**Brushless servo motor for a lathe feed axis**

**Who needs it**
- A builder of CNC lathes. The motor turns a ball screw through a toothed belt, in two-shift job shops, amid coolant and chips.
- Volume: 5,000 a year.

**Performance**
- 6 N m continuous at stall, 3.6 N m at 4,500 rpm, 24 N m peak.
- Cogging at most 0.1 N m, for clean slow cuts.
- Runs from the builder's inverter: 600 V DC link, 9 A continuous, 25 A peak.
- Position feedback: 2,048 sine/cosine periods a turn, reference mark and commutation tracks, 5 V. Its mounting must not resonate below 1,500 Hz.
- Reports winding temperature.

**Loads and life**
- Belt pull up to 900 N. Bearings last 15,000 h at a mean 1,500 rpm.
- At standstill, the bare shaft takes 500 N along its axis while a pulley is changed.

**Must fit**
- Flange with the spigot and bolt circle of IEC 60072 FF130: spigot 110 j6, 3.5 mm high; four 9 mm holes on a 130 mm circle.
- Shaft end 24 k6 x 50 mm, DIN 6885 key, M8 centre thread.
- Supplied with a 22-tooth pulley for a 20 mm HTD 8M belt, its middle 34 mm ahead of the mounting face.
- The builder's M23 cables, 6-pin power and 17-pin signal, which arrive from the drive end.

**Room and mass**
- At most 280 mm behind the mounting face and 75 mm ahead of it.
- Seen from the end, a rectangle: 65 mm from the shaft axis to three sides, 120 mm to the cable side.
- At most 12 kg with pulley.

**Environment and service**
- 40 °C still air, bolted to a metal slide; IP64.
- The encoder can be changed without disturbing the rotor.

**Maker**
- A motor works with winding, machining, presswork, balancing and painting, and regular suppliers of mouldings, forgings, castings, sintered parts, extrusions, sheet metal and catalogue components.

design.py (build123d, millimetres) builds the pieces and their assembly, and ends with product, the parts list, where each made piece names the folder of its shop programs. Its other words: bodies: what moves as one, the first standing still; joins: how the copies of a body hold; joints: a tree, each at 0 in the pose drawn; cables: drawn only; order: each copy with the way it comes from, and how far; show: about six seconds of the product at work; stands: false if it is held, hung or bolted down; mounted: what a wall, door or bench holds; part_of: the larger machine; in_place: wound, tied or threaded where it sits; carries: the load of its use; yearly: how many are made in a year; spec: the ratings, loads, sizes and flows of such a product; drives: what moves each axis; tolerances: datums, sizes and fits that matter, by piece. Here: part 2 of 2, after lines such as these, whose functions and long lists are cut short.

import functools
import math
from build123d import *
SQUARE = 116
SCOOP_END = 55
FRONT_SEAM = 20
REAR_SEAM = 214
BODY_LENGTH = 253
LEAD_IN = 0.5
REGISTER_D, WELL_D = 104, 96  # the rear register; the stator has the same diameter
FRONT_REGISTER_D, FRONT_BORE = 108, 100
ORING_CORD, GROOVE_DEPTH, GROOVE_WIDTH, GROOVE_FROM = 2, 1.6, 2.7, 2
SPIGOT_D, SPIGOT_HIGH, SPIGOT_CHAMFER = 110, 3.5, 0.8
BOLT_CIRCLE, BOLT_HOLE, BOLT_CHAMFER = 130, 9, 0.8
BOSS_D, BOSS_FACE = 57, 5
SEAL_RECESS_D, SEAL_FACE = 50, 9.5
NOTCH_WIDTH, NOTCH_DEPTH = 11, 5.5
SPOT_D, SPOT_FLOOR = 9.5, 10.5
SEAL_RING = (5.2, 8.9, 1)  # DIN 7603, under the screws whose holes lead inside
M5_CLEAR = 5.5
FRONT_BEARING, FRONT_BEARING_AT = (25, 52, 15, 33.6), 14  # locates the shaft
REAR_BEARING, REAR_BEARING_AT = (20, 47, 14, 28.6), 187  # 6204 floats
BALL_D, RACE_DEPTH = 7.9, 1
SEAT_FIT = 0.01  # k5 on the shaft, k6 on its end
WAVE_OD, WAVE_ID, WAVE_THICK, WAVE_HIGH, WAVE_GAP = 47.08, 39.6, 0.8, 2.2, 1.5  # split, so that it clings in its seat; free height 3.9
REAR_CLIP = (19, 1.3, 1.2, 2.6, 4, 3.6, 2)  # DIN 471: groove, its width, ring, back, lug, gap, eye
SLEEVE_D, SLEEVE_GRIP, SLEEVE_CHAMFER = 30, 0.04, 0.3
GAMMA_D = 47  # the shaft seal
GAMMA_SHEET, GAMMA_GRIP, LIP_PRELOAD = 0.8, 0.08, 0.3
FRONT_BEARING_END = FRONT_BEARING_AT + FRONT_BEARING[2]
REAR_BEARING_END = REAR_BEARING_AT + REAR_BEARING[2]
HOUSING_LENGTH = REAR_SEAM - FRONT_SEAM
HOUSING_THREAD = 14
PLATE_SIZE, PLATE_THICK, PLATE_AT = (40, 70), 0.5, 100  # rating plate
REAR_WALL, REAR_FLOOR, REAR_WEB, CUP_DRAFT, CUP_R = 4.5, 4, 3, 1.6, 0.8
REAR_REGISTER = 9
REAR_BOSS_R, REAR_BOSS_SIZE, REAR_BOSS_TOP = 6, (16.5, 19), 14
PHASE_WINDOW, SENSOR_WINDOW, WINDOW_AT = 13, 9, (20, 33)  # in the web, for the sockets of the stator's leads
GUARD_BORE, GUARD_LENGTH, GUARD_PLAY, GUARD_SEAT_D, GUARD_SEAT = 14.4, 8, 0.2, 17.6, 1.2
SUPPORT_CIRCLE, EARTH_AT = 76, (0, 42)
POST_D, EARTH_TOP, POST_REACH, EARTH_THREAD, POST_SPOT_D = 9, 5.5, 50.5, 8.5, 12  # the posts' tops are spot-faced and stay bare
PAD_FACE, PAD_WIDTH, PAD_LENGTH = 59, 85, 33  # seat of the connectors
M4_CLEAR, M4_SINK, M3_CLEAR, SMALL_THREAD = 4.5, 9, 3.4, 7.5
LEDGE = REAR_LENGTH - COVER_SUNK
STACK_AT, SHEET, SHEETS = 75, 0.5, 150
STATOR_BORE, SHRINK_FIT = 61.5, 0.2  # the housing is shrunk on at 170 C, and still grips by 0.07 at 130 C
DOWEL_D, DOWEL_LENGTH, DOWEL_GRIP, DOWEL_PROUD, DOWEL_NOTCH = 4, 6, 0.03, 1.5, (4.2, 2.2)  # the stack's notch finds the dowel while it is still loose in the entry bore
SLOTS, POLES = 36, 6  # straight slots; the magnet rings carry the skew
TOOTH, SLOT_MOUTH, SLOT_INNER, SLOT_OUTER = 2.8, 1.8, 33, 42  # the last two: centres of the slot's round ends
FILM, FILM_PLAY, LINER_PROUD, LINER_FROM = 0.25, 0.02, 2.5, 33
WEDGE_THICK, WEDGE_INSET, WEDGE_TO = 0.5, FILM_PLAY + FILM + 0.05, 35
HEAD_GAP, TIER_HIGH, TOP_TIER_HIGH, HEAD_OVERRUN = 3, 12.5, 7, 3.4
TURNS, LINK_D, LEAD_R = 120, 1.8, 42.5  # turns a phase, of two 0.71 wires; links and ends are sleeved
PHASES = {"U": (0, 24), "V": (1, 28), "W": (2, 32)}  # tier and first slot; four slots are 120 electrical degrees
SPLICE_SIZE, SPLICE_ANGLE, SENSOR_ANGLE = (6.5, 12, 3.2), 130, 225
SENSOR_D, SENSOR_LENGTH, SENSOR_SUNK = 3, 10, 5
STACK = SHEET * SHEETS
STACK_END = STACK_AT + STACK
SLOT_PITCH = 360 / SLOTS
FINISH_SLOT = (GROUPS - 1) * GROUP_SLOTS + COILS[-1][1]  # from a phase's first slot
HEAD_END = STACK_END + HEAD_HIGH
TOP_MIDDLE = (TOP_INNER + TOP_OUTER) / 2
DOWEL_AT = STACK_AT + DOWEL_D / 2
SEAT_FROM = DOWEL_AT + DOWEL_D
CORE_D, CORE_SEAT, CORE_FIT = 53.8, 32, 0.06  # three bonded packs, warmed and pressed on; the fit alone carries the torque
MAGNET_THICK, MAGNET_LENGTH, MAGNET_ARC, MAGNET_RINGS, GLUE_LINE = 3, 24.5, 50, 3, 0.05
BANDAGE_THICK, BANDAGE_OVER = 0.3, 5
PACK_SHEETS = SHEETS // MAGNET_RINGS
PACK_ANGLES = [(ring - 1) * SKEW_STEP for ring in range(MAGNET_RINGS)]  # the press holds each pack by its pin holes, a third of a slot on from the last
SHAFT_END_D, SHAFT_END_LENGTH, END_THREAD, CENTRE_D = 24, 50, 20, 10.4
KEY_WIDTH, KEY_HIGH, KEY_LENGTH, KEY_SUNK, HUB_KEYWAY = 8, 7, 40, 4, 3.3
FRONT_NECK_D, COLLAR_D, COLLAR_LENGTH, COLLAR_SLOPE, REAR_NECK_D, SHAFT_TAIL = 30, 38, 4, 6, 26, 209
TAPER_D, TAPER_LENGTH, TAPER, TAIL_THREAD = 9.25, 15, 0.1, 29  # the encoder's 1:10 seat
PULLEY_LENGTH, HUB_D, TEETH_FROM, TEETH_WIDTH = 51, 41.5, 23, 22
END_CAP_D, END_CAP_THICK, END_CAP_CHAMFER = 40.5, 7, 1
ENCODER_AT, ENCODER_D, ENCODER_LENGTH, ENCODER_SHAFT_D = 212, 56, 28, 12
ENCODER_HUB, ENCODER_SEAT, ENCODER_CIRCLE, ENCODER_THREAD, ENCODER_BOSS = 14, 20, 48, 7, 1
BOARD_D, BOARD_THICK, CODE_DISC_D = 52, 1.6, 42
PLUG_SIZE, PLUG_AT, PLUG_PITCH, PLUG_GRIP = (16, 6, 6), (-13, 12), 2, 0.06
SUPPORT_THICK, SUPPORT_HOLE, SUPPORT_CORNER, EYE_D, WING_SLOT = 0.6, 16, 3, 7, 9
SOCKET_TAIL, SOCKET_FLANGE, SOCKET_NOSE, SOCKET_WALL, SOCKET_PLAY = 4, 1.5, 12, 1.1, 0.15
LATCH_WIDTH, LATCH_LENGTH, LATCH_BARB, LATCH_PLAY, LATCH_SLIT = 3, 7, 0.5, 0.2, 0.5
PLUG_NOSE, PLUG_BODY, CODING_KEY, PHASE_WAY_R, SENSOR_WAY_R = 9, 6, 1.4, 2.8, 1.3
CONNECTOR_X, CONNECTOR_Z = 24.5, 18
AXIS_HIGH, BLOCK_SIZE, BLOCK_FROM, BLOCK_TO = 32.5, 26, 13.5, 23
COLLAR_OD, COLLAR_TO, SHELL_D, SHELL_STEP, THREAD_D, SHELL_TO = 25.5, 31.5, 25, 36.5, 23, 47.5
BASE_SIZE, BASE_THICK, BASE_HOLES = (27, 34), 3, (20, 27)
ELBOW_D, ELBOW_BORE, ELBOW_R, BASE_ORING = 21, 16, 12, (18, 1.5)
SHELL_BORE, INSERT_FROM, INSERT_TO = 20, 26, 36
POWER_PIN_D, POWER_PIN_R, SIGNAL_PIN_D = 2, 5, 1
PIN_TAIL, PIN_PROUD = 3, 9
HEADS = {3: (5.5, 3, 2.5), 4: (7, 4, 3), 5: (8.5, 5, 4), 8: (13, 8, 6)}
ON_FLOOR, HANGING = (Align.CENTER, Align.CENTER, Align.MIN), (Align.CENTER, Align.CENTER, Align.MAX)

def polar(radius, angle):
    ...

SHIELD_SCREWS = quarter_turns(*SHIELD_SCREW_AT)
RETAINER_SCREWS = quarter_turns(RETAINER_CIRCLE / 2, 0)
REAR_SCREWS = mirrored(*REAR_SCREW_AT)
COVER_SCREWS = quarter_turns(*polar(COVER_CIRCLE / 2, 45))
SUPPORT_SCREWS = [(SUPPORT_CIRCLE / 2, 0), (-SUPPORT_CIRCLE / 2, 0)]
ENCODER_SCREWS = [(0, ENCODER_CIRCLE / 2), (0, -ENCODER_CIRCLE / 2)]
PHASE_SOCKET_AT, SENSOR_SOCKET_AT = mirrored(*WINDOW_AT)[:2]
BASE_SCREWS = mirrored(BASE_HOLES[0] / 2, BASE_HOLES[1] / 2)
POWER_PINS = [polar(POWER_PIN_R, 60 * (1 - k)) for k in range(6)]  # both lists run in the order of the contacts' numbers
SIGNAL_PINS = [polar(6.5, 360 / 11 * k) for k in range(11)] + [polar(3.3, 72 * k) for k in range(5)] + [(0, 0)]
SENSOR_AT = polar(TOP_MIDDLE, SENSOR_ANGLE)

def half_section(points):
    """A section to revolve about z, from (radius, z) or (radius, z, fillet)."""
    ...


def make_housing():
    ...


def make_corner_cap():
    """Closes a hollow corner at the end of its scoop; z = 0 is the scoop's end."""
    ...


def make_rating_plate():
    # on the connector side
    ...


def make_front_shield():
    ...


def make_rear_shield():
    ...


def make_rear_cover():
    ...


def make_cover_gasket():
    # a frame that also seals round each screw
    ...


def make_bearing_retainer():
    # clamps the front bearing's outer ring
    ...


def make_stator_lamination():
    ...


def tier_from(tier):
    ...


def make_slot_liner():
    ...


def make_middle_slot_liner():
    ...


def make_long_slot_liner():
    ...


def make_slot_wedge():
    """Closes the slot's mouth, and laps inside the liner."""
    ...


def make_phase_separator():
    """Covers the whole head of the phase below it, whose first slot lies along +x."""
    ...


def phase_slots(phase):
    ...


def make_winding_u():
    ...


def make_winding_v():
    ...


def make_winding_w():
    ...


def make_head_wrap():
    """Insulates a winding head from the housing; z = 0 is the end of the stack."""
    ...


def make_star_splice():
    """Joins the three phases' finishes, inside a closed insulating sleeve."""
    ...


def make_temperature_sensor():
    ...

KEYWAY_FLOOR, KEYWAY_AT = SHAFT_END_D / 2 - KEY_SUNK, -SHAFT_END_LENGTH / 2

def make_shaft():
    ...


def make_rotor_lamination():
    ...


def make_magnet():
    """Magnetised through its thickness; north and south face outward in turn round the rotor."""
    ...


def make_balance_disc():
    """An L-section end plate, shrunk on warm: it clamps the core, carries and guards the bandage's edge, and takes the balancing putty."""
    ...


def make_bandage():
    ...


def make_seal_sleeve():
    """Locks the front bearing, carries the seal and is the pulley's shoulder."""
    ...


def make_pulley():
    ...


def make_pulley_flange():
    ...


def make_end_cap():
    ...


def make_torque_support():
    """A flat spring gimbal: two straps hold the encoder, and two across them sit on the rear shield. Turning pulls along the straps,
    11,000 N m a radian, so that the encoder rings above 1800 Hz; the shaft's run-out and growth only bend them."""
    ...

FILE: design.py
def make_encoder_body():
    r, bore, ledge = ENCODER_D / 2, ENCODER_SHAFT_D / 2 + 0.03, ENCODER_LENGTH - BOARD_THICK
    with BuildPart() as body:
        revolve(half_section([
            (bore, ENCODER_BOSS), (r - LEAD_IN, ENCODER_BOSS), (r, ENCODER_BOSS + LEAD_IN), (r, ENCODER_LENGTH), (BOARD_D / 2, ENCODER_LENGTH), (BOARD_D / 2, ledge), (BOARD_D / 2 - 1.5, ledge),
            (BOARD_D / 2 - 1.5, ENCODER_HUB), (bore, ENCODER_HUB)]), Axis.Z)
        with Locations(*ENCODER_SCREWS):
            Cylinder(EYE_D / 2 - 0.25, ENCODER_BOSS, align=ON_FLOOR)
            Cylinder(3 / 2, ENCODER_THREAD + 1, align=ON_FLOOR, mode=Mode.SUBTRACT)
    return body.part


def make_encoder_shaft():
    """The taper shaft with the code disc on it."""
    mouth, r, hole, disc = SHAFT_TAIL - ENCODER_AT, ENCODER_SHAFT_D / 2, M5_CLEAR / 2, ENCODER_HUB + 3
    with BuildPart() as shaft:
        revolve(half_section([
            (hole, mouth - TAPER_LENGTH), ((TAPER_D - TAPER * TAPER_LENGTH) / 2, mouth - TAPER_LENGTH), (TAPER_D / 2 + TAPER / 2, mouth + 1), (r + 1, mouth + 1), (r + 1, ENCODER_BOSS - 0.1), (r, ENCODER_BOSS - 0.1),
            (r, ENCODER_HUB + 0.1), (r + 3, ENCODER_HUB + 0.1), (r + 3, disc), (CODE_DISC_D / 2, disc), (CODE_DISC_D / 2, disc + 1), (r + 1, disc + 1), (r + 1, ENCODER_SEAT), (hole, ENCODER_SEAT)]), Axis.Z)
    return shaft.part


def make_encoder_board():
    with BuildPart() as board:
        Cylinder(BOARD_D / 2, BOARD_THICK, align=ON_FLOOR)
        Hole(ENCODER_SHAFT_D / 2)
        with Locations((0, -17, 0)):  # scanning head over the disc
            Box(9, 7, 6, align=HANGING)
        with Locations((0, 0, BOARD_THICK)):
            with Locations((12, -10), (-12, -10), (14, 8)):  # amplifiers and line driver
                Box(7, 7, 1.4, align=ON_FLOOR)
            with Locations(PLUG_AT):  # shrouded, keyed 14-way header
                Box(PLUG_SIZE[0] + 1.6, PLUG_SIZE[1] + 1.6, 3, align=ON_FLOOR)
                Box(PLUG_SIZE[0] - PLUG_GRIP, *PLUG_SIZE[1:], align=ON_FLOOR, mode=Mode.SUBTRACT)
                with Locations((0, -PLUG_SIZE[1] / 2)):
                    Box(3, 2, 3, align=ON_FLOOR, mode=Mode.SUBTRACT)
    return board.part


def make_encoder_plug():
    with BuildPart() as plug:
        Box(*PLUG_SIZE, align=ON_FLOOR)
        with Locations((0, -PLUG_SIZE[1] / 2)):
            Box(2.8, 1.6, PLUG_SIZE[2], align=ON_FLOOR)
        with Locations((0, 0, PLUG_SIZE[2])):
            Box(PLUG_SIZE[0], PLUG_SIZE[1], 2, align=ON_FLOOR)
    return plug.part


# ---------------------------------------------------------------- connectors

BARREL = Plane((0, 0, AXIS_HIGH), (0, 1, 0), (1, 0, 0))


def make_connector_elbow():
    with BuildPart() as elbow:
        with BuildSketch():
            RectangleRounded(*BASE_SIZE, 3)
        extrude(amount=BASE_THICK)
        with BuildSketch(BARREL.offset(BLOCK_FROM)):
            RectangleRounded(BLOCK_SIZE, BLOCK_SIZE, 4)
        extrude(amount=BLOCK_TO - BLOCK_FROM)
        with BuildSketch(BARREL.offset(BLOCK_TO)):
            Circle(COLLAR_OD / 2)
        extrude(amount=COLLAR_TO - BLOCK_TO)
        with BuildLine(Plane.XZ) as way:
            FilletPolyline((0, 0), (0, AXIS_HIGH), (BLOCK_TO, AXIS_HIGH), radius=ELBOW_R)
        for d, mode in ((ELBOW_D, Mode.ADD), (ELBOW_BORE, Mode.SUBTRACT)):
            with BuildSketch():
                Circle(d / 2)
            sweep(path=way.line, mode=mode)
        with BuildSketch(BARREL.offset(BLOCK_TO)):
            Circle(THREAD_D / 2)
        extrude(amount=COLLAR_TO - BLOCK_TO, mode=Mode.SUBTRACT)
        groove, cord = BASE_ORING[0] / 2, BASE_ORING[1]
        revolve(half_section([(groove - 0.25, 0), (groove + cord + 0.35, 0), (groove + cord + 0.35, 0.8 * cord), (groove - 0.25, 0.8 * cord)]), Axis.Z, mode=Mode.SUBTRACT)
        with Locations(*BASE_SCREWS):
            Cylinder(M3_CLEAR / 2, BASE_THICK, align=ON_FLOOR, mode=Mode.SUBTRACT)
    return elbow.part


def make_connector_shell():
    # the M23 x 1 receptacle, along z; its thread is drawn plain
    r, bore = THREAD_D / 2, SHELL_BORE / 2
    with BuildPart() as shell:
        revolve(half_section([
            (ELBOW_BORE / 2, BLOCK_TO), (r, BLOCK_TO), (r, COLLAR_TO), (SHELL_D / 2, COLLAR_TO), (SHELL_D / 2, SHELL_STEP), (r - 0.7, SHELL_STEP + 0.5), (r - 0.7, SHELL_STEP + 2),
            (r, SHELL_STEP + 2.7), (r, SHELL_TO - 3.5), (r - 0.7, SHELL_TO - 2.8), (r - 0.7, SHELL_TO), (bore, SHELL_TO), (bore, INSERT_FROM), (ELBOW_BORE / 2, INSERT_FROM)]), Axis.Z)
        with Locations((0, bore - 0.3, INSERT_TO)):  # coding key
            Box(2, 1.4, SHELL_TO - INSERT_TO - 1, align=ON_FLOOR)
    return shell.part


def connector_insert(pins, d):
    with BuildPart() as insert:
        with Locations((0, 0, INSERT_FROM)):
            Cylinder(SHELL_BORE / 2, INSERT_TO - INSERT_FROM, align=ON_FLOOR)
        with Locations(*pins):
            Cylinder(d / 2, INSERT_TO, align=ON_FLOOR, mode=Mode.SUBTRACT)
    return insert.part


def contact_pin(d):
    with BuildPart() as pin:
        start, end = INSERT_FROM - PIN_TAIL, INSERT_TO + PIN_PROUD
        revolve(half_section([(0, start), (0.75 * d, start), (0.75 * d, INSERT_FROM), (d / 2, INSERT_FROM), (d / 2, end - d / 2), (d / 5, end), (0, end)]), Axis.Z)
    return pin.part


def make_power_insert():
    return connector_insert(POWER_PINS, POWER_PIN_D)


def make_signal_insert():
    return connector_insert(SIGNAL_PINS, SIGNAL_PIN_D)


def make_power_pin():
    return contact_pin(POWER_PIN_D)


def make_signal_pin():
    return contact_pin(SIGNAL_PIN_D)


# ---------------------------------------------------------------- standard parts

def socket_screw(d, length):
    head_d, head_high, key = HEADS[d]
    with BuildPart() as screw:
        revolve(half_section([
            (0, -length), (0.38 * d, -length), (d / 2, 0.12 * d - length), (d / 2, 0), (head_d / 2, 0), (head_d / 2, 0.9 * head_high), (head_d / 2 - 0.09 * d, head_high), (0, head_high)]), Axis.Z)
        with BuildSketch(Plane.XY.offset(head_high)):
            RegularPolygon(key / 2, 6, major_radius=False)
        extrude(amount=-0.55 * head_high, mode=Mode.SUBTRACT)
    return screw.part


def make_cover_screw():
    with BuildPart() as screw:  # ISO 10642 M4 x 10
        revolve(half_section([(0, -10), (1.6, -10), (2, -9.6), (2, -2.48), (4.48, 0), (0, 0)]), Axis.Z)
        with BuildSketch():
            RegularPolygon(2.5 / 2, 6, major_radius=False)
        extrude(amount=-1.76, mode=Mode.SUBTRACT)
    return screw.part


def make_button_screw():
    with BuildPart() as screw:  # ISO 7380 M3 x 6
        revolve(half_section([(0, -6), (1.15, -6), (1.5, -5.64), (1.5, 0), (2.85, 0), (2.85, 0.25), (2.4, 0.9, 2), (1.3, 1.65), (0, 1.65)]), Axis.Z)
        with BuildSketch(Plane.XY.offset(1.65)):
            RegularPolygon(2 / 2, 6, major_radius=False)
        extrude(amount=-1, mode=Mode.SUBTRACT)
    return screw.part


def inner_ring(bearing):
    bore, _, width, shoulder = bearing
    with BuildPart() as ring:
        Cylinder(shoulder / 2, width, align=ON_FLOOR)
        Hole(bore / 2)
        with Locations((0, 0, width / 2)):  # raceway
            Torus(shoulder / 2 + BALL_D / 2 - RACE_DEPTH, BALL_D / 2 + 0.03, mode=Mode.SUBTRACT)
    return ring.part


def outer_ring(bearing):
    """With the balls and seals that it holds."""
    _, outside, width, shoulder = bearing
    r, inside, land = outside / 2, shoulder / 2 + 0.05, outside / 2 - 4
    with BuildPart() as ring:
        revolve(half_section([
            (inside, 0.5), (land, 0.5), (land, 0), (r - 0.3, 0), (r, 0.3), (r, width - 0.3), (r - 0.3, width), (land, width), (land, width - 0.5), (inside, width - 0.5)]), Axis.Z)
        with Locations((0, 0, width / 2)):
            Torus(shoulder / 2 + BALL_D / 2 - RACE_DEPTH, BALL_D / 2)
    return ring.part


def o_ring(bore, cord):
    with BuildPart() as ring:
        Torus((bore + cord) / 2, cord / 2)
    return ring.part


def make_wave_spring():
    wave = (WAVE_HIGH - WAVE_THICK) / 2
    edges = [Edge.make_spline([(*polar(d / 2, a), wave + wave * math.cos(math.radians(3 * a))) for a in range(0, 360, 10)], periodic=True) for d in (WAVE_ID, WAVE_OD)]
    with BuildPart() as spring:
        extrude(Face.make_surface_from_curves(*edges), amount=WAVE_THICK, dir=(0, 0, 1))
        Box(WAVE_GAP, WAVE_OD, 2 * WAVE_HIGH, align=(Align.CENTER, Align.MIN, Align.CENTER), mode=Mode.SUBTRACT)
    return spring.part


def circlip(groove, _, thick, back, lug, gap, hole):
    inner, across = groove / 2, (gap + lug) / 2
    with BuildPart() as ring:
        with BuildSketch() as flat:
            with Locations((0, 0.2 * back)):
                Circle(inner + 0.8 * back)
            with Locations((-across, -0.6 * inner), (across, -0.6 * inner)):
                Rectangle(lug, inner + lug, align=(Align.CENTER, Align.MAX))
            Circle(inner + lug, mode=Mode.INTERSECT)
            Circle(inner, mode=Mode.SUBTRACT)
            Rectangle(gap, inner + 2 * lug, align=(Align.CENTER, Align.MAX), mode=Mode.SUBTRACT)
            fillet(flat.vertices(), 0.15 * back)
            down = math.sqrt((inner + lug - hole) ** 2 - across**2)
            with Locations((-across, -down), (across, -down)):
                Circle(hole / 2, mode=Mode.SUBTRACT)
        extrude(amount=thick)
    return ring.part


def plain_ring(bore, outside, thick):
    with BuildPart() as ring:
        Cylinder(outside / 2, thick, align=ON_FLOOR)
        Hole(bore / 2)
    return ring.part


def make_dowel():
    with BuildPart() as dowel:
        Cylinder(DOWEL_D / 2, DOWEL_LENGTH, align=ON_FLOOR)
        chamfer(dowel.edges().filter_by(GeomType.CIRCLE), DOWEL_D / 10)
    return dowel.part


def make_key():
    with BuildPart() as key:
        with BuildSketch():
            SlotOverall(KEY_LENGTH, KEY_WIDTH)
        extrude(amount=KEY_HIGH)
        chamfer(key.edges().filter_by(Plane.XY), 0.3)
    return key.part


GAMMA_WIDE = SEAL_FACE - BOSS_FACE


def make_gamma_case():
    r, bore, t, wide = GAMMA_D / 2, (SLEEVE_D - GAMMA_GRIP) / 2, GAMMA_SHEET, GAMMA_WIDE - 0.8
    with BuildPart() as case:
        revolve(half_section([(bore, 0, 0.5), (r, 0, 0.8), (r, wide), (r - t, wide), (r - t, t), (bore + t, t), (bore + t, wide), (bore, wide)]), Axis.Z)
    return case.part


def make_gamma_lip():
    root, tip = (SLEEVE_D - GAMMA_GRIP) / 2 + GAMMA_SHEET, GAMMA_WIDE + LIP_PRELOAD
    with BuildPart() as lip:
        revolve(half_section([(root, GAMMA_SHEET), (root + 3, GAMMA_SHEET), (root + 3, 2), (root + 6, tip - 0.4), (root + 5.5, tip), (root + 4.7, tip), (root + 2, 2.8), (root, 2.8)]), Axis.Z)
    return lip.part


def lead_socket(window):
    """z = 0 is the web's front face; two latches catch behind the web."""
    r, flange, catch = window / 2 - SOCKET_PLAY, window / 2 + SOCKET_FLANGE, REAR_WEB + LATCH_PLAY
    bore, floor = r - SOCKET_WALL, SOCKET_NOSE - PLUG_NOSE - LATCH_SLIT
    with BuildPart() as socket:
        revolve(half_section([
            (0, -SOCKET_TAIL), (r, -SOCKET_TAIL), (r, -SOCKET_FLANGE), (flange, -SOCKET_FLANGE), (flange, 0), (r, 0),
            (r, SOCKET_NOSE - 0.3), (r - 0.3, SOCKET_NOSE), (bore + 0.3, SOCKET_NOSE), (bore, SOCKET_NOSE - 0.3), (bore, floor), (0, floor)]), Axis.Z)
        with Locations((0, 0, catch - LATCH_SLIT)), PolarLocations(bore, 2):
            Box(3 * SOCKET_WALL, LATCH_WIDTH + 2 * LATCH_SLIT, LATCH_LENGTH + LATCH_SLIT, align=ON_FLOOR, mode=Mode.SUBTRACT)
        with BuildPart():
            revolve(half_section([(bore, catch), (r + LATCH_BARB, catch), (r, catch + LATCH_LENGTH / 2), (r, catch + LATCH_LENGTH), (bore, catch + LATCH_LENGTH)]), Axis.Z)
            Box(2 * window, LATCH_WIDTH, 2 * SOCKET_NOSE, mode=Mode.INTERSECT)
        with Locations((0, bore, floor)):
            Box(CODING_KEY, CODING_KEY, PLUG_NOSE, align=ON_FLOOR)
    return socket.part


def lead_plug(window):
    """z = 0 is its shoulder. It passes through the lead guard."""
    r = window / 2 - SOCKET_PLAY
    nose = r - SOCKET_WALL + PLUG_GRIP / 2
    with BuildPart() as plug:
        revolve(half_section([(0, -PLUG_NOSE), (nose - LEAD_IN, -PLUG_NOSE), (nose, LEAD_IN - PLUG_NOSE), (nose, 0), (r, 0), (r, PLUG_BODY, 1), (0, PLUG_BODY)]), Axis.Z)
        with Locations((0, nose)):
            Box(CODING_KEY + 0.2, CODING_KEY + 0.3, PLUG_NOSE, align=HANGING, mode=Mode.SUBTRACT)
    return plug.part


def make_lead_guard():
    """Its collar lies in the pad, shut in by the connector."""
    r, collar, bore = (ELBOW_BORE - GUARD_PLAY) / 2, (GUARD_SEAT_D - GUARD_PLAY) / 2, GUARD_BORE / 2
    with BuildPart() as guard:
        revolve(half_section([(bore, -GUARD_LENGTH, 0.4), (r, -GUARD_LENGTH), (r, -GUARD_SEAT), (collar, -GUARD_SEAT), (collar, -GUARD_PLAY), (bore, -GUARD_PLAY, 0.4)]), Axis.Z)
    return guard.part


LUG_THICK, LUG_TUBE, LUG_END = 1.6, 4.2, 14
LOCK_WASHER = (4.1, 7, 1.2)  # DIN 7980, pressed flat


def make_lock_washer():
    with BuildPart() as washer:
        add(plain_ring(*LOCK_WASHER))
        Box(LOCK_WASHER[1], 0.4, LOCK_WASHER[2], align=(Align.MAX, Align.CENTER, Align.MIN), mode=Mode.SUBTRACT)
    return washer.part


def make_earth_terminal():
    with BuildPart() as lug:
        with BuildSketch():
            SlotCenterPoint((1.75, 0), (0, 0), 8)
            Circle(4.3 / 2, mode=Mode.SUBTRACT)
        extrude(amount=LUG_THICK)
        with BuildSketch(Plane.YZ.offset(LUG_END)):
            with Locations((0, LUG_TUBE / 2 + 0.1)):
                Circle(LUG_TUBE / 2)
        extrude(amount=-9)
    return lug.part


# ---------------------------------------------------------------- places

MOTOR = Plane((0, 0, SQUARE / 2), (0, 0, 1), (0, 1, 0))
FRONT, BACK, OFF_PAD, UP = [0, -1, 0], [0, 1, 0], [1, 0, 0], [0, 0, 1]


def at(z, x=0, y=0, turn=0):
    """A place in the motor frame, for a piece whose z points backward."""
    return MOTOR.location * Pos(x, y, z) * Rot(0, 0, turn)


def facing_front(z, x=0, y=0):
    return at(z, x, y) * Rot(180, 0, 0)


def on_pad(side):
    return MOTOR.location * Plane((side * CONNECTOR_X, PAD_FACE, REAR_SEAM + CONNECTOR_Z), (0, 0, -1), (0, 1, 0)).location


MAGNET_PLACES = [(STACK_AT + (ring + 0.5) * STACK / MAGNET_RINGS, (k + 0.5) * 360 / POLES + angle) for ring, angle in enumerate(PACK_ANGLES) for k in range(POLES)]
SEPARATOR_PLACES = [(z, first * SLOT_PITCH) for tier, first in (PHASES["U"], PHASES["V"]) for z in (STACK_AT - tier_from(tier + 1), STACK_END + tier_from(tier + 1) - FILM)]
WEB_AT = REAR_SEAM - REAR_REGISTER
POWER, SIGNAL = on_pad(1), on_pad(-1)
ORING_AT = GROOVE_FROM + GROOVE_WIDTH / 2

if __name__ == "__main__":
    stator_sheet, rotor_sheet, wedge, magnet = make_stator_lamination(), make_rotor_lamination(), make_slot_wedge(), make_magnet()
    liner, middle_liner, long_liner = make_slot_liner(), make_middle_slot_liner(), make_long_slot_liner()
    cap, separator, disc, flange = make_corner_cap(), make_phase_separator(), make_balance_disc(), make_pulley_flange()
    elbow, shell, power_pin, signal_pin = make_connector_elbow(), make_connector_shell(), make_power_pin(), make_signal_pin()
    long_m5, short_m3, cover_screw, button_screw = socket_screw(5, 25), socket_screw(3, 8), make_cover_screw(), make_button_screw()
    base_ring, guard, seal_ring, wrap = o_ring(*BASE_ORING), make_lead_guard(), plain_ring(*SEAL_RING), make_head_wrap()
    assembly = Compound(children=[
        at(FRONT_SEAM) * make_housing(),  # Housing-1
        *[at(SCOOP_END, turn=90 * k) * cap for k in range(4)],  # Corner cap
        MOTOR.location * Plane((0, SQUARE / 2, PLATE_AT), (1, 0, 0), (0, 1, 0)).location * make_rating_plate(),  # Rating plate-1
        at(0) * make_front_shield(),  # Front shield-1
        *[facing_front(NOTCH_DEPTH, x, y) * long_m5 for x, y in SHIELD_SCREWS],  # Shield screw
        *[facing_front(SPOT_FLOOR, x, y) * seal_ring for x, y in RETAINER_SCREWS],  # Front sealing ring
        *[facing_front(SPOT_FLOOR - SEAL_RING[2], x, y) * long_m5 for x, y in RETAINER_SCREWS],  # Retainer screw
        at(FRONT_BEARING_END) * make_bearing_retainer(),  # Bearing retainer-1
        at(REAR_SEAM) * make_rear_shield(),  # Rear shield-1
        *[at(REAR_SEAM + REAR_BOSS_TOP, x, y) * seal_ring for x, y in REAR_SCREWS],  # Rear sealing ring
        *[at(REAR_SEAM + REAR_BOSS_TOP + SEAL_RING[2], x, y) * long_m5 for x, y in REAR_SCREWS],  # Rear screw

        at(FRONT_SEAM + ORING_AT) * o_ring(FRONT_REGISTER_D - 2 * ORING_CORD, ORING_CORD),  # Front O-ring-1
        at(REAR_SEAM - ORING_AT) * o_ring(REGISTER_D - 2 * ORING_CORD, ORING_CORD),  # Rear O-ring-1
        at(REAR_SEAM + LEDGE) * make_cover_gasket(),  # Cover gasket-1
        at(REAR_SEAM + LEDGE) * make_rear_cover(),  # Rear cover-1
        *[at(BODY_LENGTH, x, y) * cover_screw for x, y in COVER_SCREWS],  # Cover screw
        *[at(STACK_AT + k * SHEET) * stator_sheet for k in range(SHEETS)],  # Stator lamination
        at(DOWEL_AT, 0, REGISTER_D / 2 - DOWEL_PROUD) * Rot(-90, 0, 0) * make_dowel(),  # Stator dowel-1
        *[at(STACK_AT, turn=k * SLOT_PITCH) * liner for k in phase_slots("U")],  # Slot liner
        *[at(STACK_AT, turn=k * SLOT_PITCH) * middle_liner for k in phase_slots("V")],  # Middle slot liner
        *[at(STACK_AT, turn=k * SLOT_PITCH) * long_liner for k in phase_slots("W")],  # Long slot liner
        *[at(STACK_AT, turn=k * SLOT_PITCH) * wedge for k in range(SLOTS)],  # Slot wedge
        at(STACK_AT) * make_winding_u(),  # Winding U-1
        at(STACK_AT) * make_winding_v(),  # Winding V-1
        at(STACK_AT) * make_winding_w(),  # Winding W-1
        *[at(z, turn=angle) * separator for z, angle in SEPARATOR_PLACES],  # Phase separator
        *[place * wrap for place in (facing_front(STACK_AT), at(STACK_END))],  # Head wrap
        at(HEAD_END, *polar(TOP_MIDDLE, SPLICE_ANGLE), SPLICE_ANGLE) * make_star_splice(),  # Star splice-1
        at(HEAD_END - SENSOR_SUNK, *SENSOR_AT) * make_temperature_sensor(),  # Temperature sensor-1
        at(0) * make_shaft(),  # Shaft-1
        *[at(STACK_AT + k * SHEET, turn=PACK_ANGLES[k // PACK_SHEETS]) * rotor_sheet for k in range(SHEETS)],  # Rotor lamination
        *[at(z, turn=angle) * magnet for z, angle in MAGNET_PLACES],  # Magnet
        *[place * disc for place in (facing_front(STACK_AT), at(STACK_END))],  # Balance disc
        at(STACK_AT - BANDAGE_OVER) * make_bandage(),  # Bandage-1
        at(FRONT_BEARING_AT) * inner_ring(FRONT_BEARING),  # Front bearing inner-1
        at(FRONT_BEARING_AT) * outer_ring(FRONT_BEARING),  # Front bearing outer-1
        at(REAR_BEARING_AT) * inner_ring(REAR_BEARING),  # Rear bearing inner-1
        at(REAR_BEARING_AT) * outer_ring(REAR_BEARING),  # Rear bearing outer-1
        at(REAR_BEARING_END) * make_wave_spring(),  # Wave spring-1
        at(REAR_BEARING_END) * circlip(*REAR_CLIP),  # Circlip-1
        at(0) * make_seal_sleeve(),  # Seal sleeve-1
        at(BOSS_FACE) * make_gamma_case(),  # Gamma ring case-1
        at(BOSS_FACE) * make_gamma_lip(),  # Gamma ring lip-1
        at(KEYWAY_AT, KEYWAY_FLOOR) * Rot(0, 90, 0) * make_key(),  # Key-1
        facing_front(0) * make_pulley(),  # Pulley-1
        *[place * flange for place in (at(-TEETH_FROM), facing_front(-TEETH_FROM - TEETH_WIDTH))],  # Pulley flange
        facing_front(-PULLEY_LENGTH) * make_end_cap(),  # End cap-1
        facing_front(-PULLEY_LENGTH - END_CAP_THICK) * socket_screw(8, 25),  # Centre screw-1
        at(ENCODER_AT) * make_encoder_body(),  # Encoder body-1
        at(ENCODER_AT) * make_encoder_shaft(),  # Encoder shaft-1
        at(ENCODER_AT + ENCODER_LENGTH - BOARD_THICK) * make_encoder_board(),  # Encoder board-1
        at(ENCODER_AT + ENCODER_LENGTH, *PLUG_AT) * make_encoder_plug(),  # Encoder plug-1
        at(ENCODER_AT + ENCODER_SEAT) * socket_screw(5, 50),  # Encoder screw-1
        at(ENCODER_AT - SUPPORT_THICK) * make_torque_support(),  # Torque support-1
        *[facing_front(ENCODER_AT - SUPPORT_THICK, x, y) * button_screw for x, y in ENCODER_SCREWS],  # Support screw
        *[at(ENCODER_AT, x, y) * button_screw for x, y in SUPPORT_SCREWS],  # Wing screw
        at(REAR_SEAM + EARTH_TOP, *EARTH_AT) * make_earth_terminal(),  # Earth terminal-1
        at(REAR_SEAM + EARTH_TOP + LUG_THICK, *EARTH_AT) * make_lock_washer(),  # Earth washer-1
        at(REAR_SEAM + EARTH_TOP + LUG_THICK + LOCK_WASHER[2], *EARTH_AT) * socket_screw(4, 10),  # Earth screw-1
        at(WEB_AT, *PHASE_SOCKET_AT) * lead_socket(PHASE_WINDOW),  # Phase socket-1
        at(WEB_AT + SOCKET_NOSE, *PHASE_SOCKET_AT) * lead_plug(PHASE_WINDOW),  # Phase plug-1
        at(WEB_AT, *SENSOR_SOCKET_AT) * lead_socket(SENSOR_WINDOW),  # Sensor socket-1
        at(WEB_AT + SOCKET_NOSE, *SENSOR_SOCKET_AT) * lead_plug(SENSOR_WINDOW),  # Sensor plug-1
        *[place * guard for place in (POWER, SIGNAL)],  # Lead guard
        POWER * elbow,  # Power elbow-1
        POWER * BARREL.location * shell,  # Power shell-1
        POWER * BARREL.location * make_power_insert(),  # Power insert-1
        *[POWER * BARREL.location * Pos(x, y) * power_pin for x, y in POWER_PINS],  # Power pin
        SIGNAL * elbow,  # Signal elbow-1
        SIGNAL * BARREL.location * shell,  # Signal shell-1
        SIGNAL * BARREL.location * make_signal_insert(),  # Signal insert-1
        *[SIGNAL * BARREL.location * Pos(x, y) * signal_pin for x, y in SIGNAL_PINS],  # Signal pin
        *[place * Pos(0, 0, BASE_ORING[1] / 2 - 0.15) * base_ring for place in (POWER, SIGNAL)],  # Connector O-ring
        *[place * Pos(x, y, BASE_THICK) * short_m3 for place in (POWER, SIGNAL) for x, y in BASE_SCREWS],  # Connector screw
    ])

# ---------------------------------------------------------------- product

def world(x, y, z):
    return [y, z, SQUARE / 2 + x]


def via(point, way):
    return ["frame", world(*point), [way[1], way[2], way[0]]]


def copies(name, count, first=1):
    return [f"{name}-{k}" for k in range(first, count + 1)]


def put(names, way, travel, **more):
    return {"put": [names] if isinstance(names, str) else names, "from": way, "travel": travel, **more}


def made(folder, material, finish, **more):
    return {"folder": folder, "material": material, "finish": finish, **more}


def bought(name, material, finish, grams, **more):
    return {"bought": name, "material": material, "finish": finish, "grams": grams, **more}


def tapped(d, pitch, start, end):
    return {"male": False, "d": d, "pitch": pitch, "from": list(start), "to": list(end)}


def band(diameter, z, size):
    """The limits of a round face on the piece's axis."""
    return {"at": [-diameter / 2, 0, z], "size": size}


def through_elbow(side, pin):
    """From the rear shield's wall round the elbow to the tail of that pin."""
    x, z, bend = side * CONNECTOR_X - pin[0], REAR_SEAM + CONNECTOR_Z, PAD_FACE + AXIS_HIGH - ELBOW_R
    return [
        via((x, PAD_FACE - GUARD_LENGTH, z + pin[1]), (0, 1, 0)), via((x, bend, z + pin[1]), (0, 1, 0)),
        via((x, PAD_FACE + AXIS_HIGH + pin[1], z - ELBOW_R), (0, 0, -1)), via((x, PAD_FACE + AXIS_HIGH + pin[1], z - INSERT_FROM + PIN_TAIL), (0, 0, -1))]


def socket_way(socket, radius, angle):
    """A contact of that socket; its angle counts from the line that points away from the shaft."""
    return tuple(Vector(socket) + Vector(polar(radius, math.degrees(math.atan2(socket[1], socket[0])) + angle)))[:2]


def pigtail(way, side, pin):
    """From that way of a plug in the rear shield to that pin."""
    return [via((*way, WEB_AT + SOCKET_NOSE + PLUG_BODY), (0, 0, 1)), *through_elbow(side, pin)]


def earth_lead():
    """From its lug in a wide bend into the guard's far side, and across the elbow to the earth pin."""
    x, y = POWER_PIN["earth"]
    return [via((LUG_END, EARTH_AT[1], REAR_SEAM + EARTH_TOP + LUG_TUBE / 2), (1, 0, 0)), through_elbow(1, (-x, y))[0], *through_elbow(1, (x, y))[1:]]


def round_hub(radius, angle, z, sense):
    return via((*polar(radius, angle), z), (*polar(sense, angle + 90), 0))


def rising(radius, angle, z, level, sense, outward=0):
    """Up from the winding, and over into a run round the hub at that level."""
    bend = min(LEAD_BEND, level - z)
    heights = [z] if level - z < LEAD_BEND + 1 else [z, level - bend]
    return [*[via((*polar(radius, angle), height), (0, 0, 1)) for height in heights], round_hub(radius + outward, angle + sense * math.degrees(bend / radius), level, sense)]


def to_socket(radius, angle, z, way, sense):
    """From the winding round the hub to that way of a socket; the run is the slack for fitting the socket before the shield closes."""
    r, level = math.hypot(*way), WEB_AT - SOCKET_TAIL - LEAD_BEND
    sweep = (sense * (math.degrees(math.atan2(way[1], way[0])) - angle)) % 360 - math.degrees(LEAD_BEND / r)
    steps = math.ceil(sweep / 40)
    run = [round_hub(r, angle + sense * sweep * k / steps, level, sense) for k in range(1, steps + 1)]
    return [*rising(radius, angle, z, level, sense), *run, via((*way, WEB_AT - SOCKET_TAIL), (0, 0, 1))]


def from_plug(way, pin):
    """From that way of the encoder's plug, out over the encoder's rim, to that pin."""
    x, y = PLUG_AT[0] + (way // 2 - 3) * PLUG_PITCH, PLUG_AT[1] + PLUG_SIZE[1] / 2
    z = ENCODER_AT + ENCODER_LENGTH + PLUG_SIZE[2] + (way % 2 - 0.5) * PLUG_PITCH
    return [via((x, y, z), (0, 1, 0)), via((x, ENCODER_D / 2 - 5, z), (0, 1, 0)), *through_elbow(-1, pin)]


def winding_end(phase, slot):
    """Radius, angle and z at which the phase's wire leaves that slot's bundle."""
    tier, first = PHASES[phase]
    return LEAD_R, (first + slot) * SLOT_PITCH % 360, min(STACK_END + tier_from(tier) + TIER_HIGH, HEAD_END) - 0.3


def star_tail(phase):
    """From the phase's finish, outside the other ends, into the splice."""
    tier, pitch = PHASES[phase][0], LINK_D + 0.3
    radius, angle, z = winding_end(phase, FINISH_SLOT)
    low, last = HEAD_END + SPLICE_SIZE[2] / 2, winding_end("U", FINISH_SLOT)[1]
    passing = [round_hub(radius + tier * pitch, a, low, -1) for a in range(round(angle) - 30, round(last) - 11, -20)]
    mouth = Vector(polar(TOP_MIDDLE + (tier - 1) * pitch, SPLICE_ANGLE)) + Vector(polar(SPLICE_SIZE[1] / 2, SPLICE_ANGLE + 90))
    return [*rising(radius, angle, z, max(low, z + LEAD_BEND), -1, tier * pitch / 2), *passing, via((mouth.X, mouth.Y, low), (*polar(-1, SPLICE_ANGLE + 90), 0))]


# Output from the winding: 1.0 T in the gap, winding factor 0.955; 66 V per 1000 rpm, 1.1 N m per ampere
GAP_FLUX, WINDING_FACTOR, STALL_AMPS, PEAK_AMPS, RATED_RPM = 1.0, 0.955, 5.7, 23, 4500
POLE_FLUX = 2 * GAP_FLUX * STATOR_BORE * MAGNET_RINGS * MAGNET_LENGTH / POLES / 1e6
TORQUE_CONSTANT = 3 * (POLES / 2) * TURNS * WINDING_FACTOR * POLE_FLUX / math.sqrt(2)
STALL_TORQUE, PEAK_TORQUE, BELT_PULL = math.floor(TORQUE_CONSTANT * STALL_AMPS), min(24, TORQUE_CONSTANT * PEAK_AMPS), 900

GREY, CAST, SHEET_STEEL = "#70757b paint", "aluminium A380", "electrical steel M400-50A"
INSULATION, IVORY = "PPSU", "#efe8d0 plastic"
ENCODER = "incremental encoder ERN 1387, 2048 lines sin/cos with commutation tracks, 5 V 0.13 A, taper shaft 9.25"
POWER_UNIT = "M23 angled flange connector, power, 6 pins, 630 V 28 A"
SIGNAL_UNIT = "M23 angled flange connector, signal, 17 pins, 125 V 3.6 A"
GAMMA_RING = "gamma ring RB 30 x 47 x 4.5, axial shaft seal"
WIRE = f"enamelled copper winding wire 2 x 0.71, class 200, {TURNS} turns"
STATOR_SHEETS, ROTOR_SHEETS, MAGNETS = copies("Stator lamination", SHEETS), copies("Rotor lamination", SHEETS), copies("Magnet", MAGNET_RINGS * POLES)
WEDGES, PACKS = copies("Slot wedge", SLOTS), [ROTOR_SHEETS[k:k + PACK_SHEETS] for k in range(0, SHEETS, PACK_SHEETS)]
LINERS = {liner: f"Winding {phase}-1" for phase, name in zip(PHASES, ("Slot liner", "Middle slot liner", "Long slot liner")) for liner in copies(name, SLOTS // len(PHASES))}
SLOT_PHASE = {slot: f"Winding {phase}-1" for phase in PHASES for slot in phase_slots(phase)}
LEAD_BEND = 7
PHASE_WAYS = [socket_way(PHASE_SOCKET_AT, PHASE_WAY_R, angle) for angle in (210, 90, 330)]
SENSOR_WAYS = [socket_way(SENSOR_SOCKET_AT, SENSOR_WAY_R, angle) for angle in (0, 180)]
PHASE_COLOURS, SENSOR_COLOURS = ("#6b4226 plastic", "black plastic", "grey plastic"), ("white plastic", "blue plastic")
POWER_PARTS = ["Power elbow-1", "Power shell-1", "Power insert-1", *copies("Power pin", len(POWER_PINS))]
SIGNAL_PARTS = ["Signal elbow-1", "Signal shell-1", "Signal insert-1", *copies("Signal pin", len(SIGNAL_PINS))]
POWER_PIN = dict(zip(("U", "V", "earth", "brake +", "brake -", "W"), POWER_PINS))
SENSOR_PINS, ENCODER_PINS = SIGNAL_PINS[7:9], sorted(SIGNAL_PINS[:7] + SIGNAL_PINS[9:16], reverse=True)
SEAL_RING_NAME = "flat sealing ring DIN 7603 5 x 9 x 1, copper, for M5"
K6, K5 = ([round(limit - SEAT_FIT, 3) for limit in limits] for limits in ((0.002, 0.015), (0.002, 0.011)))  # ISO 286, 18 to 30
SPIGOT_BAND = [-0.009, 0.013]  # j6; tight for turning, so every spigot is gauged
ROTOR_BORE_BAND, STATOR_RIM_BAND = [-0.04, 0.03], [-0.05, 0.05]  # the dies are kept within these, so that both stacks grip
BELT_AT = world(0, 0, -TEETH_FROM - TEETH_WIDTH / 2)

product = {
    "name": "Brushless AC servo motor, 6 N m, 4500 rpm, with timing pulley",
    "yearly": 5000,
    "pieces": {
        "Housing": made("housing", "aluminium 6063-T6", GREY, threads=[
            *[tapped(5, 0.8, (x, y, 0), (x, y, HOUSING_THREAD)) for x, y in SHIELD_SCREWS],
            *[tapped(5, 0.8, (x, y, HOUSING_LENGTH), (x, y, HOUSING_LENGTH - HOUSING_THREAD)) for x, y in REAR_SCREWS]]),
        "Corner cap": made("corner_cap", "PA6-GF30", "#5c6066 plastic"),
        "Rating plate": made("rating_plate", "aluminium 1050-H14", "aluminium"),
        "Front shield": made("front_shield", "aluminium A356", "cast aluminium"),  # its face is bare; its sides take the body's paint
        "Rear shield": made("rear_shield", CAST, GREY),
        "Rear cover": made("rear_cover", CAST, GREY),
        "Cover gasket": made("cover_gasket", "foam FKM", "black rubber"),
        "Bearing retainer": made("bearing_retainer", "free-cutting steel 11SMnPb30", "zinc steel"),
        "Stator lamination": made("stator_lamination", SHEET_STEEL, "steel"),
        "Slot liner": made("slot_liner", INSULATION, IVORY),
        "Middle slot liner": made("middle_slot_liner", INSULATION, IVORY),
        "Long slot liner": made("long_slot_liner", INSULATION, IVORY),
        "Slot wedge": made("slot_wedge", INSULATION, IVORY),
        "Phase separator": made("phase_separator", INSULATION, IVORY),
        "Shaft": made("shaft", "steel C45", "bright steel"),
        "Rotor lamination": made("rotor_lamination", SHEET_STEEL, "steel"),
        "Balance disc": made("balance_disc", "brass C360", "brass"),
        "Seal sleeve": made("seal_sleeve", "steel C45", "bright steel"),
        "Pulley": made("pulley", "mild steel S235", "steel", set=True),
        "Pulley flange": made("pulley_flange", "steel DC01", "zinc steel"),
        "End cap": made("end_cap", "free-cutting steel 11SMnPb30", "steel"),
        "Torque support": made("torque_support", "stainless spring steel 301", "stainless steel"),
        "Winding U": bought(WIRE, "copper", "copper", 290),
        "Winding V": bought(WIRE, "copper", "copper", 335),
        "Winding W": bought(WIRE, "copper", "copper", 320),
        "Head wrap": bought("aramid insulating tape 0.15 mm, class F, wound in two layers", "aramid paper", IVORY, 3),
        "Star splice": bought("crimp splice for three winding ends, 25 A, in a closed class F sleeve", "tinned copper in aramid paper", IVORY, 1),
        "Stator dowel": {"bought": "ISO2338 4x6"},
        "Temperature sensor": bought("temperature sensor KTY84-130, sleeved, 2 mA", "silicon in PTFE", "white plastic", 0.5),
        "Magnet": bought("NdFeB arc magnet N38UH, 3 x 24.5, 50 degrees", "NdFeB", "nickel", 14),
        "Bandage": bought("glass-fibre banding tape with epoxy resin, wound in two layers", "glass fibre", "#c9b26a plastic", 9),
        "Front bearing inner": {"bought": "BEARING 6205"},
        "Front bearing outer": {"bought": "BEARING 6205"},
        "Rear bearing inner": {"bought": "BEARING 6204"},
        "Rear bearing outer": {"bought": "BEARING 6204"},
        "Wave spring": bought("split wave spring washer for bearing 6204, clings in a 47 bore, 47 x 39.6 x 0.8, 200 N", "spring steel", "bright steel", 3.1, flexible=True),
        "Circlip": bought("shaft circlip DIN 471 20 x 1.2, groove 19 x 1.3", "spring steel", "blackened spring steel", 1.3, flexible=True),
        "Key": bought("parallel key DIN6885 A 8 x 7 x 40, steel C45", "steel C45", "bright steel", 16.8),
        "Gamma ring case": bought(GAMMA_RING, "steel", "zinc steel", 10),
        "Gamma ring lip": bought(GAMMA_RING, "rubber FKM", "black rubber", 2),
        "Front O-ring": {"bought": "ORING 104x2", "material": "rubber FKM"},
        "Rear O-ring": {"bought": "ORING 100x2", "material": "rubber FKM"},
        "Connector O-ring": {"bought": "ORING 18x1.5", "material": "rubber FKM"},
        "Front sealing ring": bought(SEAL_RING_NAME, "copper, annealed", "copper", 0.4),
        "Rear sealing ring": bought(SEAL_RING_NAME, "copper, annealed", "copper", 0.4),
        "Encoder body": bought(ENCODER, "aluminium", "aluminium", 170, threads=[tapped(3, 0.5, (x, y, 0), (x, y, ENCODER_THREAD)) for x, y in ENCODER_SCREWS]),
        "Encoder shaft": bought(ENCODER, "steel", "bright steel", 35),
        "Encoder board": bought(ENCODER, "FR4", "#1f6b3a plastic", 12),
        "Encoder plug": bought("14-way keyed harness plug, 2 mm pitch, 1 A", "tinned brass contacts in PBT", "white plastic", 2),
        "Power elbow": bought(POWER_UNIT, "zinc", GREY, 95),
        "Power shell": bought(POWER_UNIT, "brass", "nickel", 30),
        "Power insert": bought(POWER_UNIT, "PA6-GF30 V0", "black plastic", 5),
        "Power pin": bought(POWER_UNIT, "brass", "gold", 0.8),
        "Signal elbow": bought(SIGNAL_UNIT, "zinc", GREY, 95),
        "Signal shell": bought(SIGNAL_UNIT, "brass", "nickel", 30),
        "Signal insert": bought(SIGNAL_UNIT, "PA6-GF30 V0", "black plastic", 5),
        "Signal pin": bought(SIGNAL_UNIT, "brass", "gold", 0.2),
        "Phase socket": bought("keyed snap-in crimp socket for a 13 mm hole, 3 poles, 630 V 25 A", "brass contacts in PA6-GF30 V0", "black plastic", 3),
        "Phase plug": bought("keyed round crimp plug, 3 poles, 630 V 25 A", "brass contacts in PA6-GF30 V0", "black plastic", 3),
        "Sensor socket": bought("keyed snap-in crimp socket for a 9 mm hole, 2 poles, 125 V 2 A", "brass contacts in PA6-GF30 V0", "blue plastic", 1),
        "Sensor plug": bought("keyed round crimp plug, 2 poles, 125 V 2 A", "brass contacts in PA6-GF30 V0", "blue plastic", 1),
        "Lead guard": bought("insulating collar bush for a 16 mm hole, bore 14.4", "PA6", "white plastic", 0.4),
        "Earth terminal": bought("bare ring terminal 2.5 mm2, M4", "copper, tinned", "tin", 1.2),
        "Earth washer": bought("spring lock washer M4, DIN 7980, square section, 4.1 x 7 x 1.2", "spring steel", "zinc steel", 0.2),
        # All screws but the earth screw are set in thread-locking adhesive, which their names and the joins leave out
        "Shield screw": {"bought": "ISO4762 M5x25", "finish": "zinc steel"},
        "Retainer screw": {"bought": "ISO4762 M5x25", "finish": "blackened steel"},
        "Rear screw": {"bought": "ISO4762 M5x25", "finish": "zinc steel"},
        "Encoder screw": {"bought": "ISO4762 M5x50"},
        "Centre screw": {"bought": "ISO4762 M8x25", "finish": "blackened steel"},
        "Cover screw": {"bought": "ISO10642 M4x10"},
        "Earth screw": {"bought": "ISO4762 M4x10"},
        "Connector screw": {"bought": "ISO4762 M3x8"},
        "Support screw": {"bought": "ISO7380 M3x6"},
        "Wing screw": {"bought": "ISO7380 M3x6"},
    },
    "bodies": {
        "frame": ["Housing-1"],
        "rotor": [
            "Shaft-1", *ROTOR_SHEETS, *MAGNETS, *copies("Balance disc", 2), "Bandage-1", "Front bearing inner-1", "Rear bearing inner-1", "Circlip-1", "Seal sleeve-1",
            "Gamma ring case-1", "Gamma ring lip-1", "Key-1", "Pulley-1", *copies("Pulley flange", 2), "End cap-1", "Centre screw-1", "Encoder shaft-1", "Encoder screw-1"],
    },
    # The sheets are bonded by their varnish; liners, wedges, wraps and coils by the impregnating resin.
    "joins": [
        *[[a, b, "glue"] for stack in (STATOR_SHEETS, *PACKS) for a, b in zip(stack, stack[1:])],
        *[[sheet, "Housing-1", "press"] for sheet in STATOR_SHEETS[round((SEAT_FROM - STACK_AT) / SHEET):]],
        ["Stator dowel-1", "Housing-1", "press"],
        *[[sheet, "Shaft-1", "press"] for sheet in ROTOR_SHEETS],
        *[[wedge, SLOT_PHASE[k], "glue"] for k, wedge in enumerate(WEDGES)],
        *[[liner, other, "glue"] for liner, winding in LINERS.items() for other in (winding, STATOR_SHEETS[0])],
        *[[separator, "Winding V-1", "glue"] for separator in copies("Phase separator", 4)],
        *[[wrap, f"Winding {phase}-1", "glue"] for wrap in copies("Head wrap", 2) for phase in "UV"],
        ["Temperature sensor-1", "Winding W-1", "glue"], ["Star splice-1", "Winding W-1", "glue"],
        *[[magnet, ROTOR_SHEETS[(2 * (k // POLES) + 1) * SHEETS // (2 * MAGNET_RINGS)], "glue"] for k, magnet in enumerate(MAGNETS)],
        *[[disc, "Bandage-1", "glue"] for disc in copies("Balance disc", 2)],
        *[[name, "Shaft-1", "press"] for name in (*copies("Balance disc", 2), "Front bearing inner-1", "Rear bearing inner-1", "Seal sleeve-1")],
        ["Circlip-1", "Shaft-1", "snap"], ["Wave spring-1", "Rear shield-1", "press"],
        ["Gamma ring case-1", "Seal sleeve-1", "press"],
        *[[cap, "Housing-1", "glue"] for cap in copies("Corner cap", 4)],
        ["Rating plate-1", "Housing-1", "glue"],
        *[["Pulley-1", flange, "stake"] for flange in copies("Pulley flange", 2)],
        ["Encoder plug-1", "Encoder board-1", "press"], ["Phase plug-1", "Phase socket-1", "press"], ["Sensor plug-1", "Sensor socket-1", "press"],
        ["Phase socket-1", "Rear shield-1", "snap"], ["Sensor socket-1", "Rear shield-1", "snap"],
    ],
    "joints": [{"name": "rotor", "type": "hinge", "on": "frame", "moves": "rotor", "at": world(0, 0, FRONT_BEARING_AT), "axis": FRONT}],
    "drives": [{"joint": "rotor", "by": ["Winding U-1", "Magnet-1"], "rated": STALL_TORQUE, "peak": PEAK_TORQUE, "speed": RATED_RPM * 6, "brake": False}],
    # Power: 3 x 400 V from the inverter's 600 V link in the cabinet, 5.7 A at stall, 23 A peak; 1.5 mm2 leads from the power pins to the phase plug,
    # and from its socket to the starts of U, V and W, whose finishes meet in the star splice.
    # Earth: from the power connector's earth pin to a screw of its own, on a bare seat of the rear shield. The two brake pins stay free.
    # Encoder: 5 V, 0.13 A from the inverter's encoder input, by 14 wires from the signal pins to the keyed plug.
    # Temperature sensor: 2 mA from the inverter's sensor input, by two leads from the signal pins to the sensor plug, and from its socket to the sensor.
    # Power pins: 1 U, 2 V, 3 earth, 6 W; 4 and 5 are the brake's.
    # Signal pins: 1 A+, 2 A-, 3 R+, 4 D-, 5 C+, 6 C-, 7 0 V, 8 sensor +, 9 sensor -, 10 +5 V, 11 B+, 12 B-, 13 R-, 14 D+, 15 0 V sense, 16 5 V sense; 17 stays free.
    # Fuses, the overload trip that this sensor works, and the stop circuit are the inverter's; the two connectors are where the supply comes in.
    # Both connectors are wired on the bench, and their plugs and the earth lug are passed in through the lead guards.
    "cables": [
        *[{"d": 2.2, "finish": colour, "through": to_socket(*winding_end(phase, 0), way, 1)} for phase, way, colour in zip(PHASES, PHASE_WAYS, PHASE_COLOURS)],
        *[{"d": 2.2, "finish": colour, "through": pigtail(way, 1, POWER_PIN[phase])} for phase, way, colour in zip(PHASES, PHASE_WAYS, PHASE_COLOURS)],
        *[{"d": LINK_D, "finish": IVORY, "through": star_tail(phase)} for phase in PHASES],
        {"d": 2.2, "finish": "#8db600 plastic", "through": earth_lead()},
        *[{"d": 1, "finish": "#2e7d32 plastic", "through": from_plug(way, pin)} for way, pin in enumerate(ENCODER_PINS)],
        *[{"d": 1, "finish": colour, "through": to_socket(TOP_MIDDLE + shift, SENSOR_ANGLE, HEAD_END - SENSOR_SUNK + SENSOR_LENGTH, way, -1)}
          for colour, shift, way in zip(SENSOR_COLOURS, (0.6, -0.6), SENSOR_WAYS)],
        *[{"d": 1, "finish": colour, "through": pigtail(way, -1, pin)} for colour, way, pin in zip(SENSOR_COLOURS, SENSOR_WAYS, SENSOR_PINS)],
    ],
    "order": [
        {"put": ["Housing-1"]}, put("Stator dowel-1", OFF_PAD, 15),
        {"group": "stator", "steps": [
            {"put": STATOR_SHEETS[:1]}, *[put(sheet, BACK, 10) for sheet in STATOR_SHEETS[1:]],
            put(list(LINERS), BACK, 115),
            *[{"put": [wedge], "path": [[y, 0, x], [0, 115, 0]]} for k, wedge in enumerate(WEDGES) for x, y in [polar(SLOT_OUTER - WEDGE_TO, k * SLOT_PITCH)]],
            {"put": ["Winding U-1"], "in_place": "wound"}, put("Phase separator-1", FRONT, 30), put("Phase separator-2", BACK, 30),
            {"put": ["Winding V-1"], "in_place": "wound"}, put("Phase separator-3", FRONT, 30), put("Phase separator-4", BACK, 30),
            {"put": ["Winding W-1"], "in_place": "wound"}, put(["Temperature sensor-1", "Star splice-1"], BACK, 20), {"put": copies("Head wrap", 2), "in_place": "wound"}]},
        put("@stator", FRONT, 175), put("Rating plate-1", OFF_PAD, 10),
        put(copies("Corner cap", 4), FRONT, 50),
        # The sockets hang on the stator's leads, and are snapped in while the shield stands 40 off the housing.
        {"group": "rear end", "steps": [
            {"put": ["Rear shield-1"]}, put("Rear O-ring-1", FRONT, 30), put("Wave spring-1", FRONT, 25), put(["Phase socket-1", "Sensor socket-1"], FRONT, 35)]},
        put("@rear end", BACK, 40),
        put(copies("Rear sealing ring", 4), BACK, 30), put(copies("Rear screw", 4), BACK, 55),
        {"group": "rotor", "steps": [
            {"put": ["Shaft-1"]}, put("Balance disc-2", FRONT, 215),
            *[step for k, pack in enumerate(PACKS[::-1], 1) for step in (
                {"group": f"pack {k}", "steps": [{"put": pack[:1]}, *[put(sheet, BACK, 10) for sheet in pack[1:]]]}, put(f"@pack {k}", FRONT, 210))],
            put("Balance disc-1", FRONT, 135),
            *[put(magnet, [way[1], 0, way[0]], 10) for magnet, (_, angle) in zip(MAGNETS, MAGNET_PLACES) for way in [polar(1, angle)]],
            {"put": ["Bandage-1"], "in_place": "wound"},
            put(["Rear bearing inner-1", "Rear bearing outer-1"], BACK, 30), put("Circlip-1", BACK, 15),
            put("Bearing retainer-1", FRONT, 90), put(["Front bearing inner-1", "Front bearing outer-1"], FRONT, 85), put("Seal sleeve-1", FRONT, 70),
            {"group": "front end", "steps": [{"put": ["Front shield-1"]}, put("Front O-ring-1", BACK, 15)]},
            put("@front end", FRONT, 85), put(copies("Front sealing ring", 4), FRONT, 20), put(copies("Retainer screw", 4), FRONT, 40),
            # The shaft stands on its tail on the anvil and the shield hangs free; the punch stops on the sleeve's end, so no force passes through a bearing's balls.
            put(["Gamma ring case-1", "Gamma ring lip-1"], FRONT, 65)]},
        # The rotor goes in on a centre at its drive end and a pilot bar in the encoder's seat, which slides in the rear shield's shaft hole.
        put("@rotor", FRONT, 200),
        put(copies("Shield screw", 4), FRONT, 40),
        put(copies("Lead guard", 2), OFF_PAD, 15), put(copies("Connector O-ring", 2), OFF_PAD, 10), put(POWER_PARTS, OFF_PAD, 20), put(SIGNAL_PARTS, OFF_PAD, 20), put(copies("Connector screw", 8), OFF_PAD, 55),
        put("Earth terminal-1", BACK, 40), put("Earth washer-1", BACK, 40), put("Earth screw-1", BACK, 45), put(["Phase plug-1", "Sensor plug-1"], BACK, 50),
        {"group": "encoder", "steps": [
            {"put": ["Encoder body-1", "Encoder shaft-1", "Encoder board-1"]}, put("Torque support-1", FRONT, 35), put(copies("Support screw", 2), FRONT, 15)]},
        put("@encoder", BACK, 65),
        put("Encoder screw-1", BACK, 75), put(copies("Wing screw", 2), BACK, 50), put("Encoder plug-1", BACK, 20),
        put("Cover gasket-1", BACK, 10), put("Rear cover-1", BACK, 10), put(copies("Cover screw", 4), BACK, 20),
        put("Key-1", UP, 15),
        {"group": "pulley", "steps": [{"put": ["Pulley-1"]}, put("Pulley flange-1", BACK, 30), put("Pulley flange-2", FRONT, 15)]},
        put("@pulley", FRONT, 55), put("End cap-1", FRONT, 10), put("Centre screw-1", FRONT, 35),
    ],
    "show": [
        {"move": {"rotor": 720}, "seconds": 1.4}, {"move": {"rotor": 810}, "seconds": 0.6}, {"move": {"rotor": 900}, "seconds": 0.6},
        {"move": {"rotor": 1260}, "seconds": 2, "steady": True}, {"move": {"rotor": 0}, "seconds": 1.8}],
    "stands": False,  # it is bolted on by its flange; the belt and its guard are the lathe's
    "mounted": ["Front shield-1"],
    "part_of": "feed axis of a CNC lathe",
    "tolerances": {
        "Shaft": {"features": [
            band(SHAFT_END_D + SEAT_FIT, KEYWAY_AT, K6),
            *[band(bore + SEAT_FIT, z + width / 2, K5) for (bore, _, width, _), z in ((FRONT_BEARING, FRONT_BEARING_AT), (REAR_BEARING, REAR_BEARING_AT))]]},
        "Front shield": {"features": [band(SPIGOT_D, -SPIGOT_HIGH / 2, SPIGOT_BAND)]},
        "Seal sleeve": {"features": [band(FRONT_BEARING[0] + SEAT_FIT - SLEEVE_GRIP, FRONT_BEARING_AT / 2, "H7")]},
        "Rotor lamination": {"features": [band(CORE_SEAT, SHEET / 2, ROTOR_BORE_BAND)]},
        "Stator lamination": {"features": [band(REGISTER_D + SHRINK_FIT, SHEET / 2, STATOR_RIM_BAND)]},
    },
    "carries": [{"on": ["Pulley-1"], "newtons": BELT_PULL}],
    "spec": {
        "size": [None, BODY_LENGTH + PULLEY_LENGTH + END_CAP_THICK + HEADS[8][1], SQUARE],
        "grams": 9500 + 650,  # the motor and the pulley set; both are estimates
        "volts": 400, "watts": 1700, "ip": 64,
        "mates": [["Front shield-1", f"PCD {BOLT_CIRCLE}"]],
        "loads": [{"joint": "rotor", "newton_metres": PEAK_TORQUE}, {"on": "Pulley-1", "newtons": BELT_PULL, "way": [0, 0, -1], "at": BELT_AT}],
    },
}
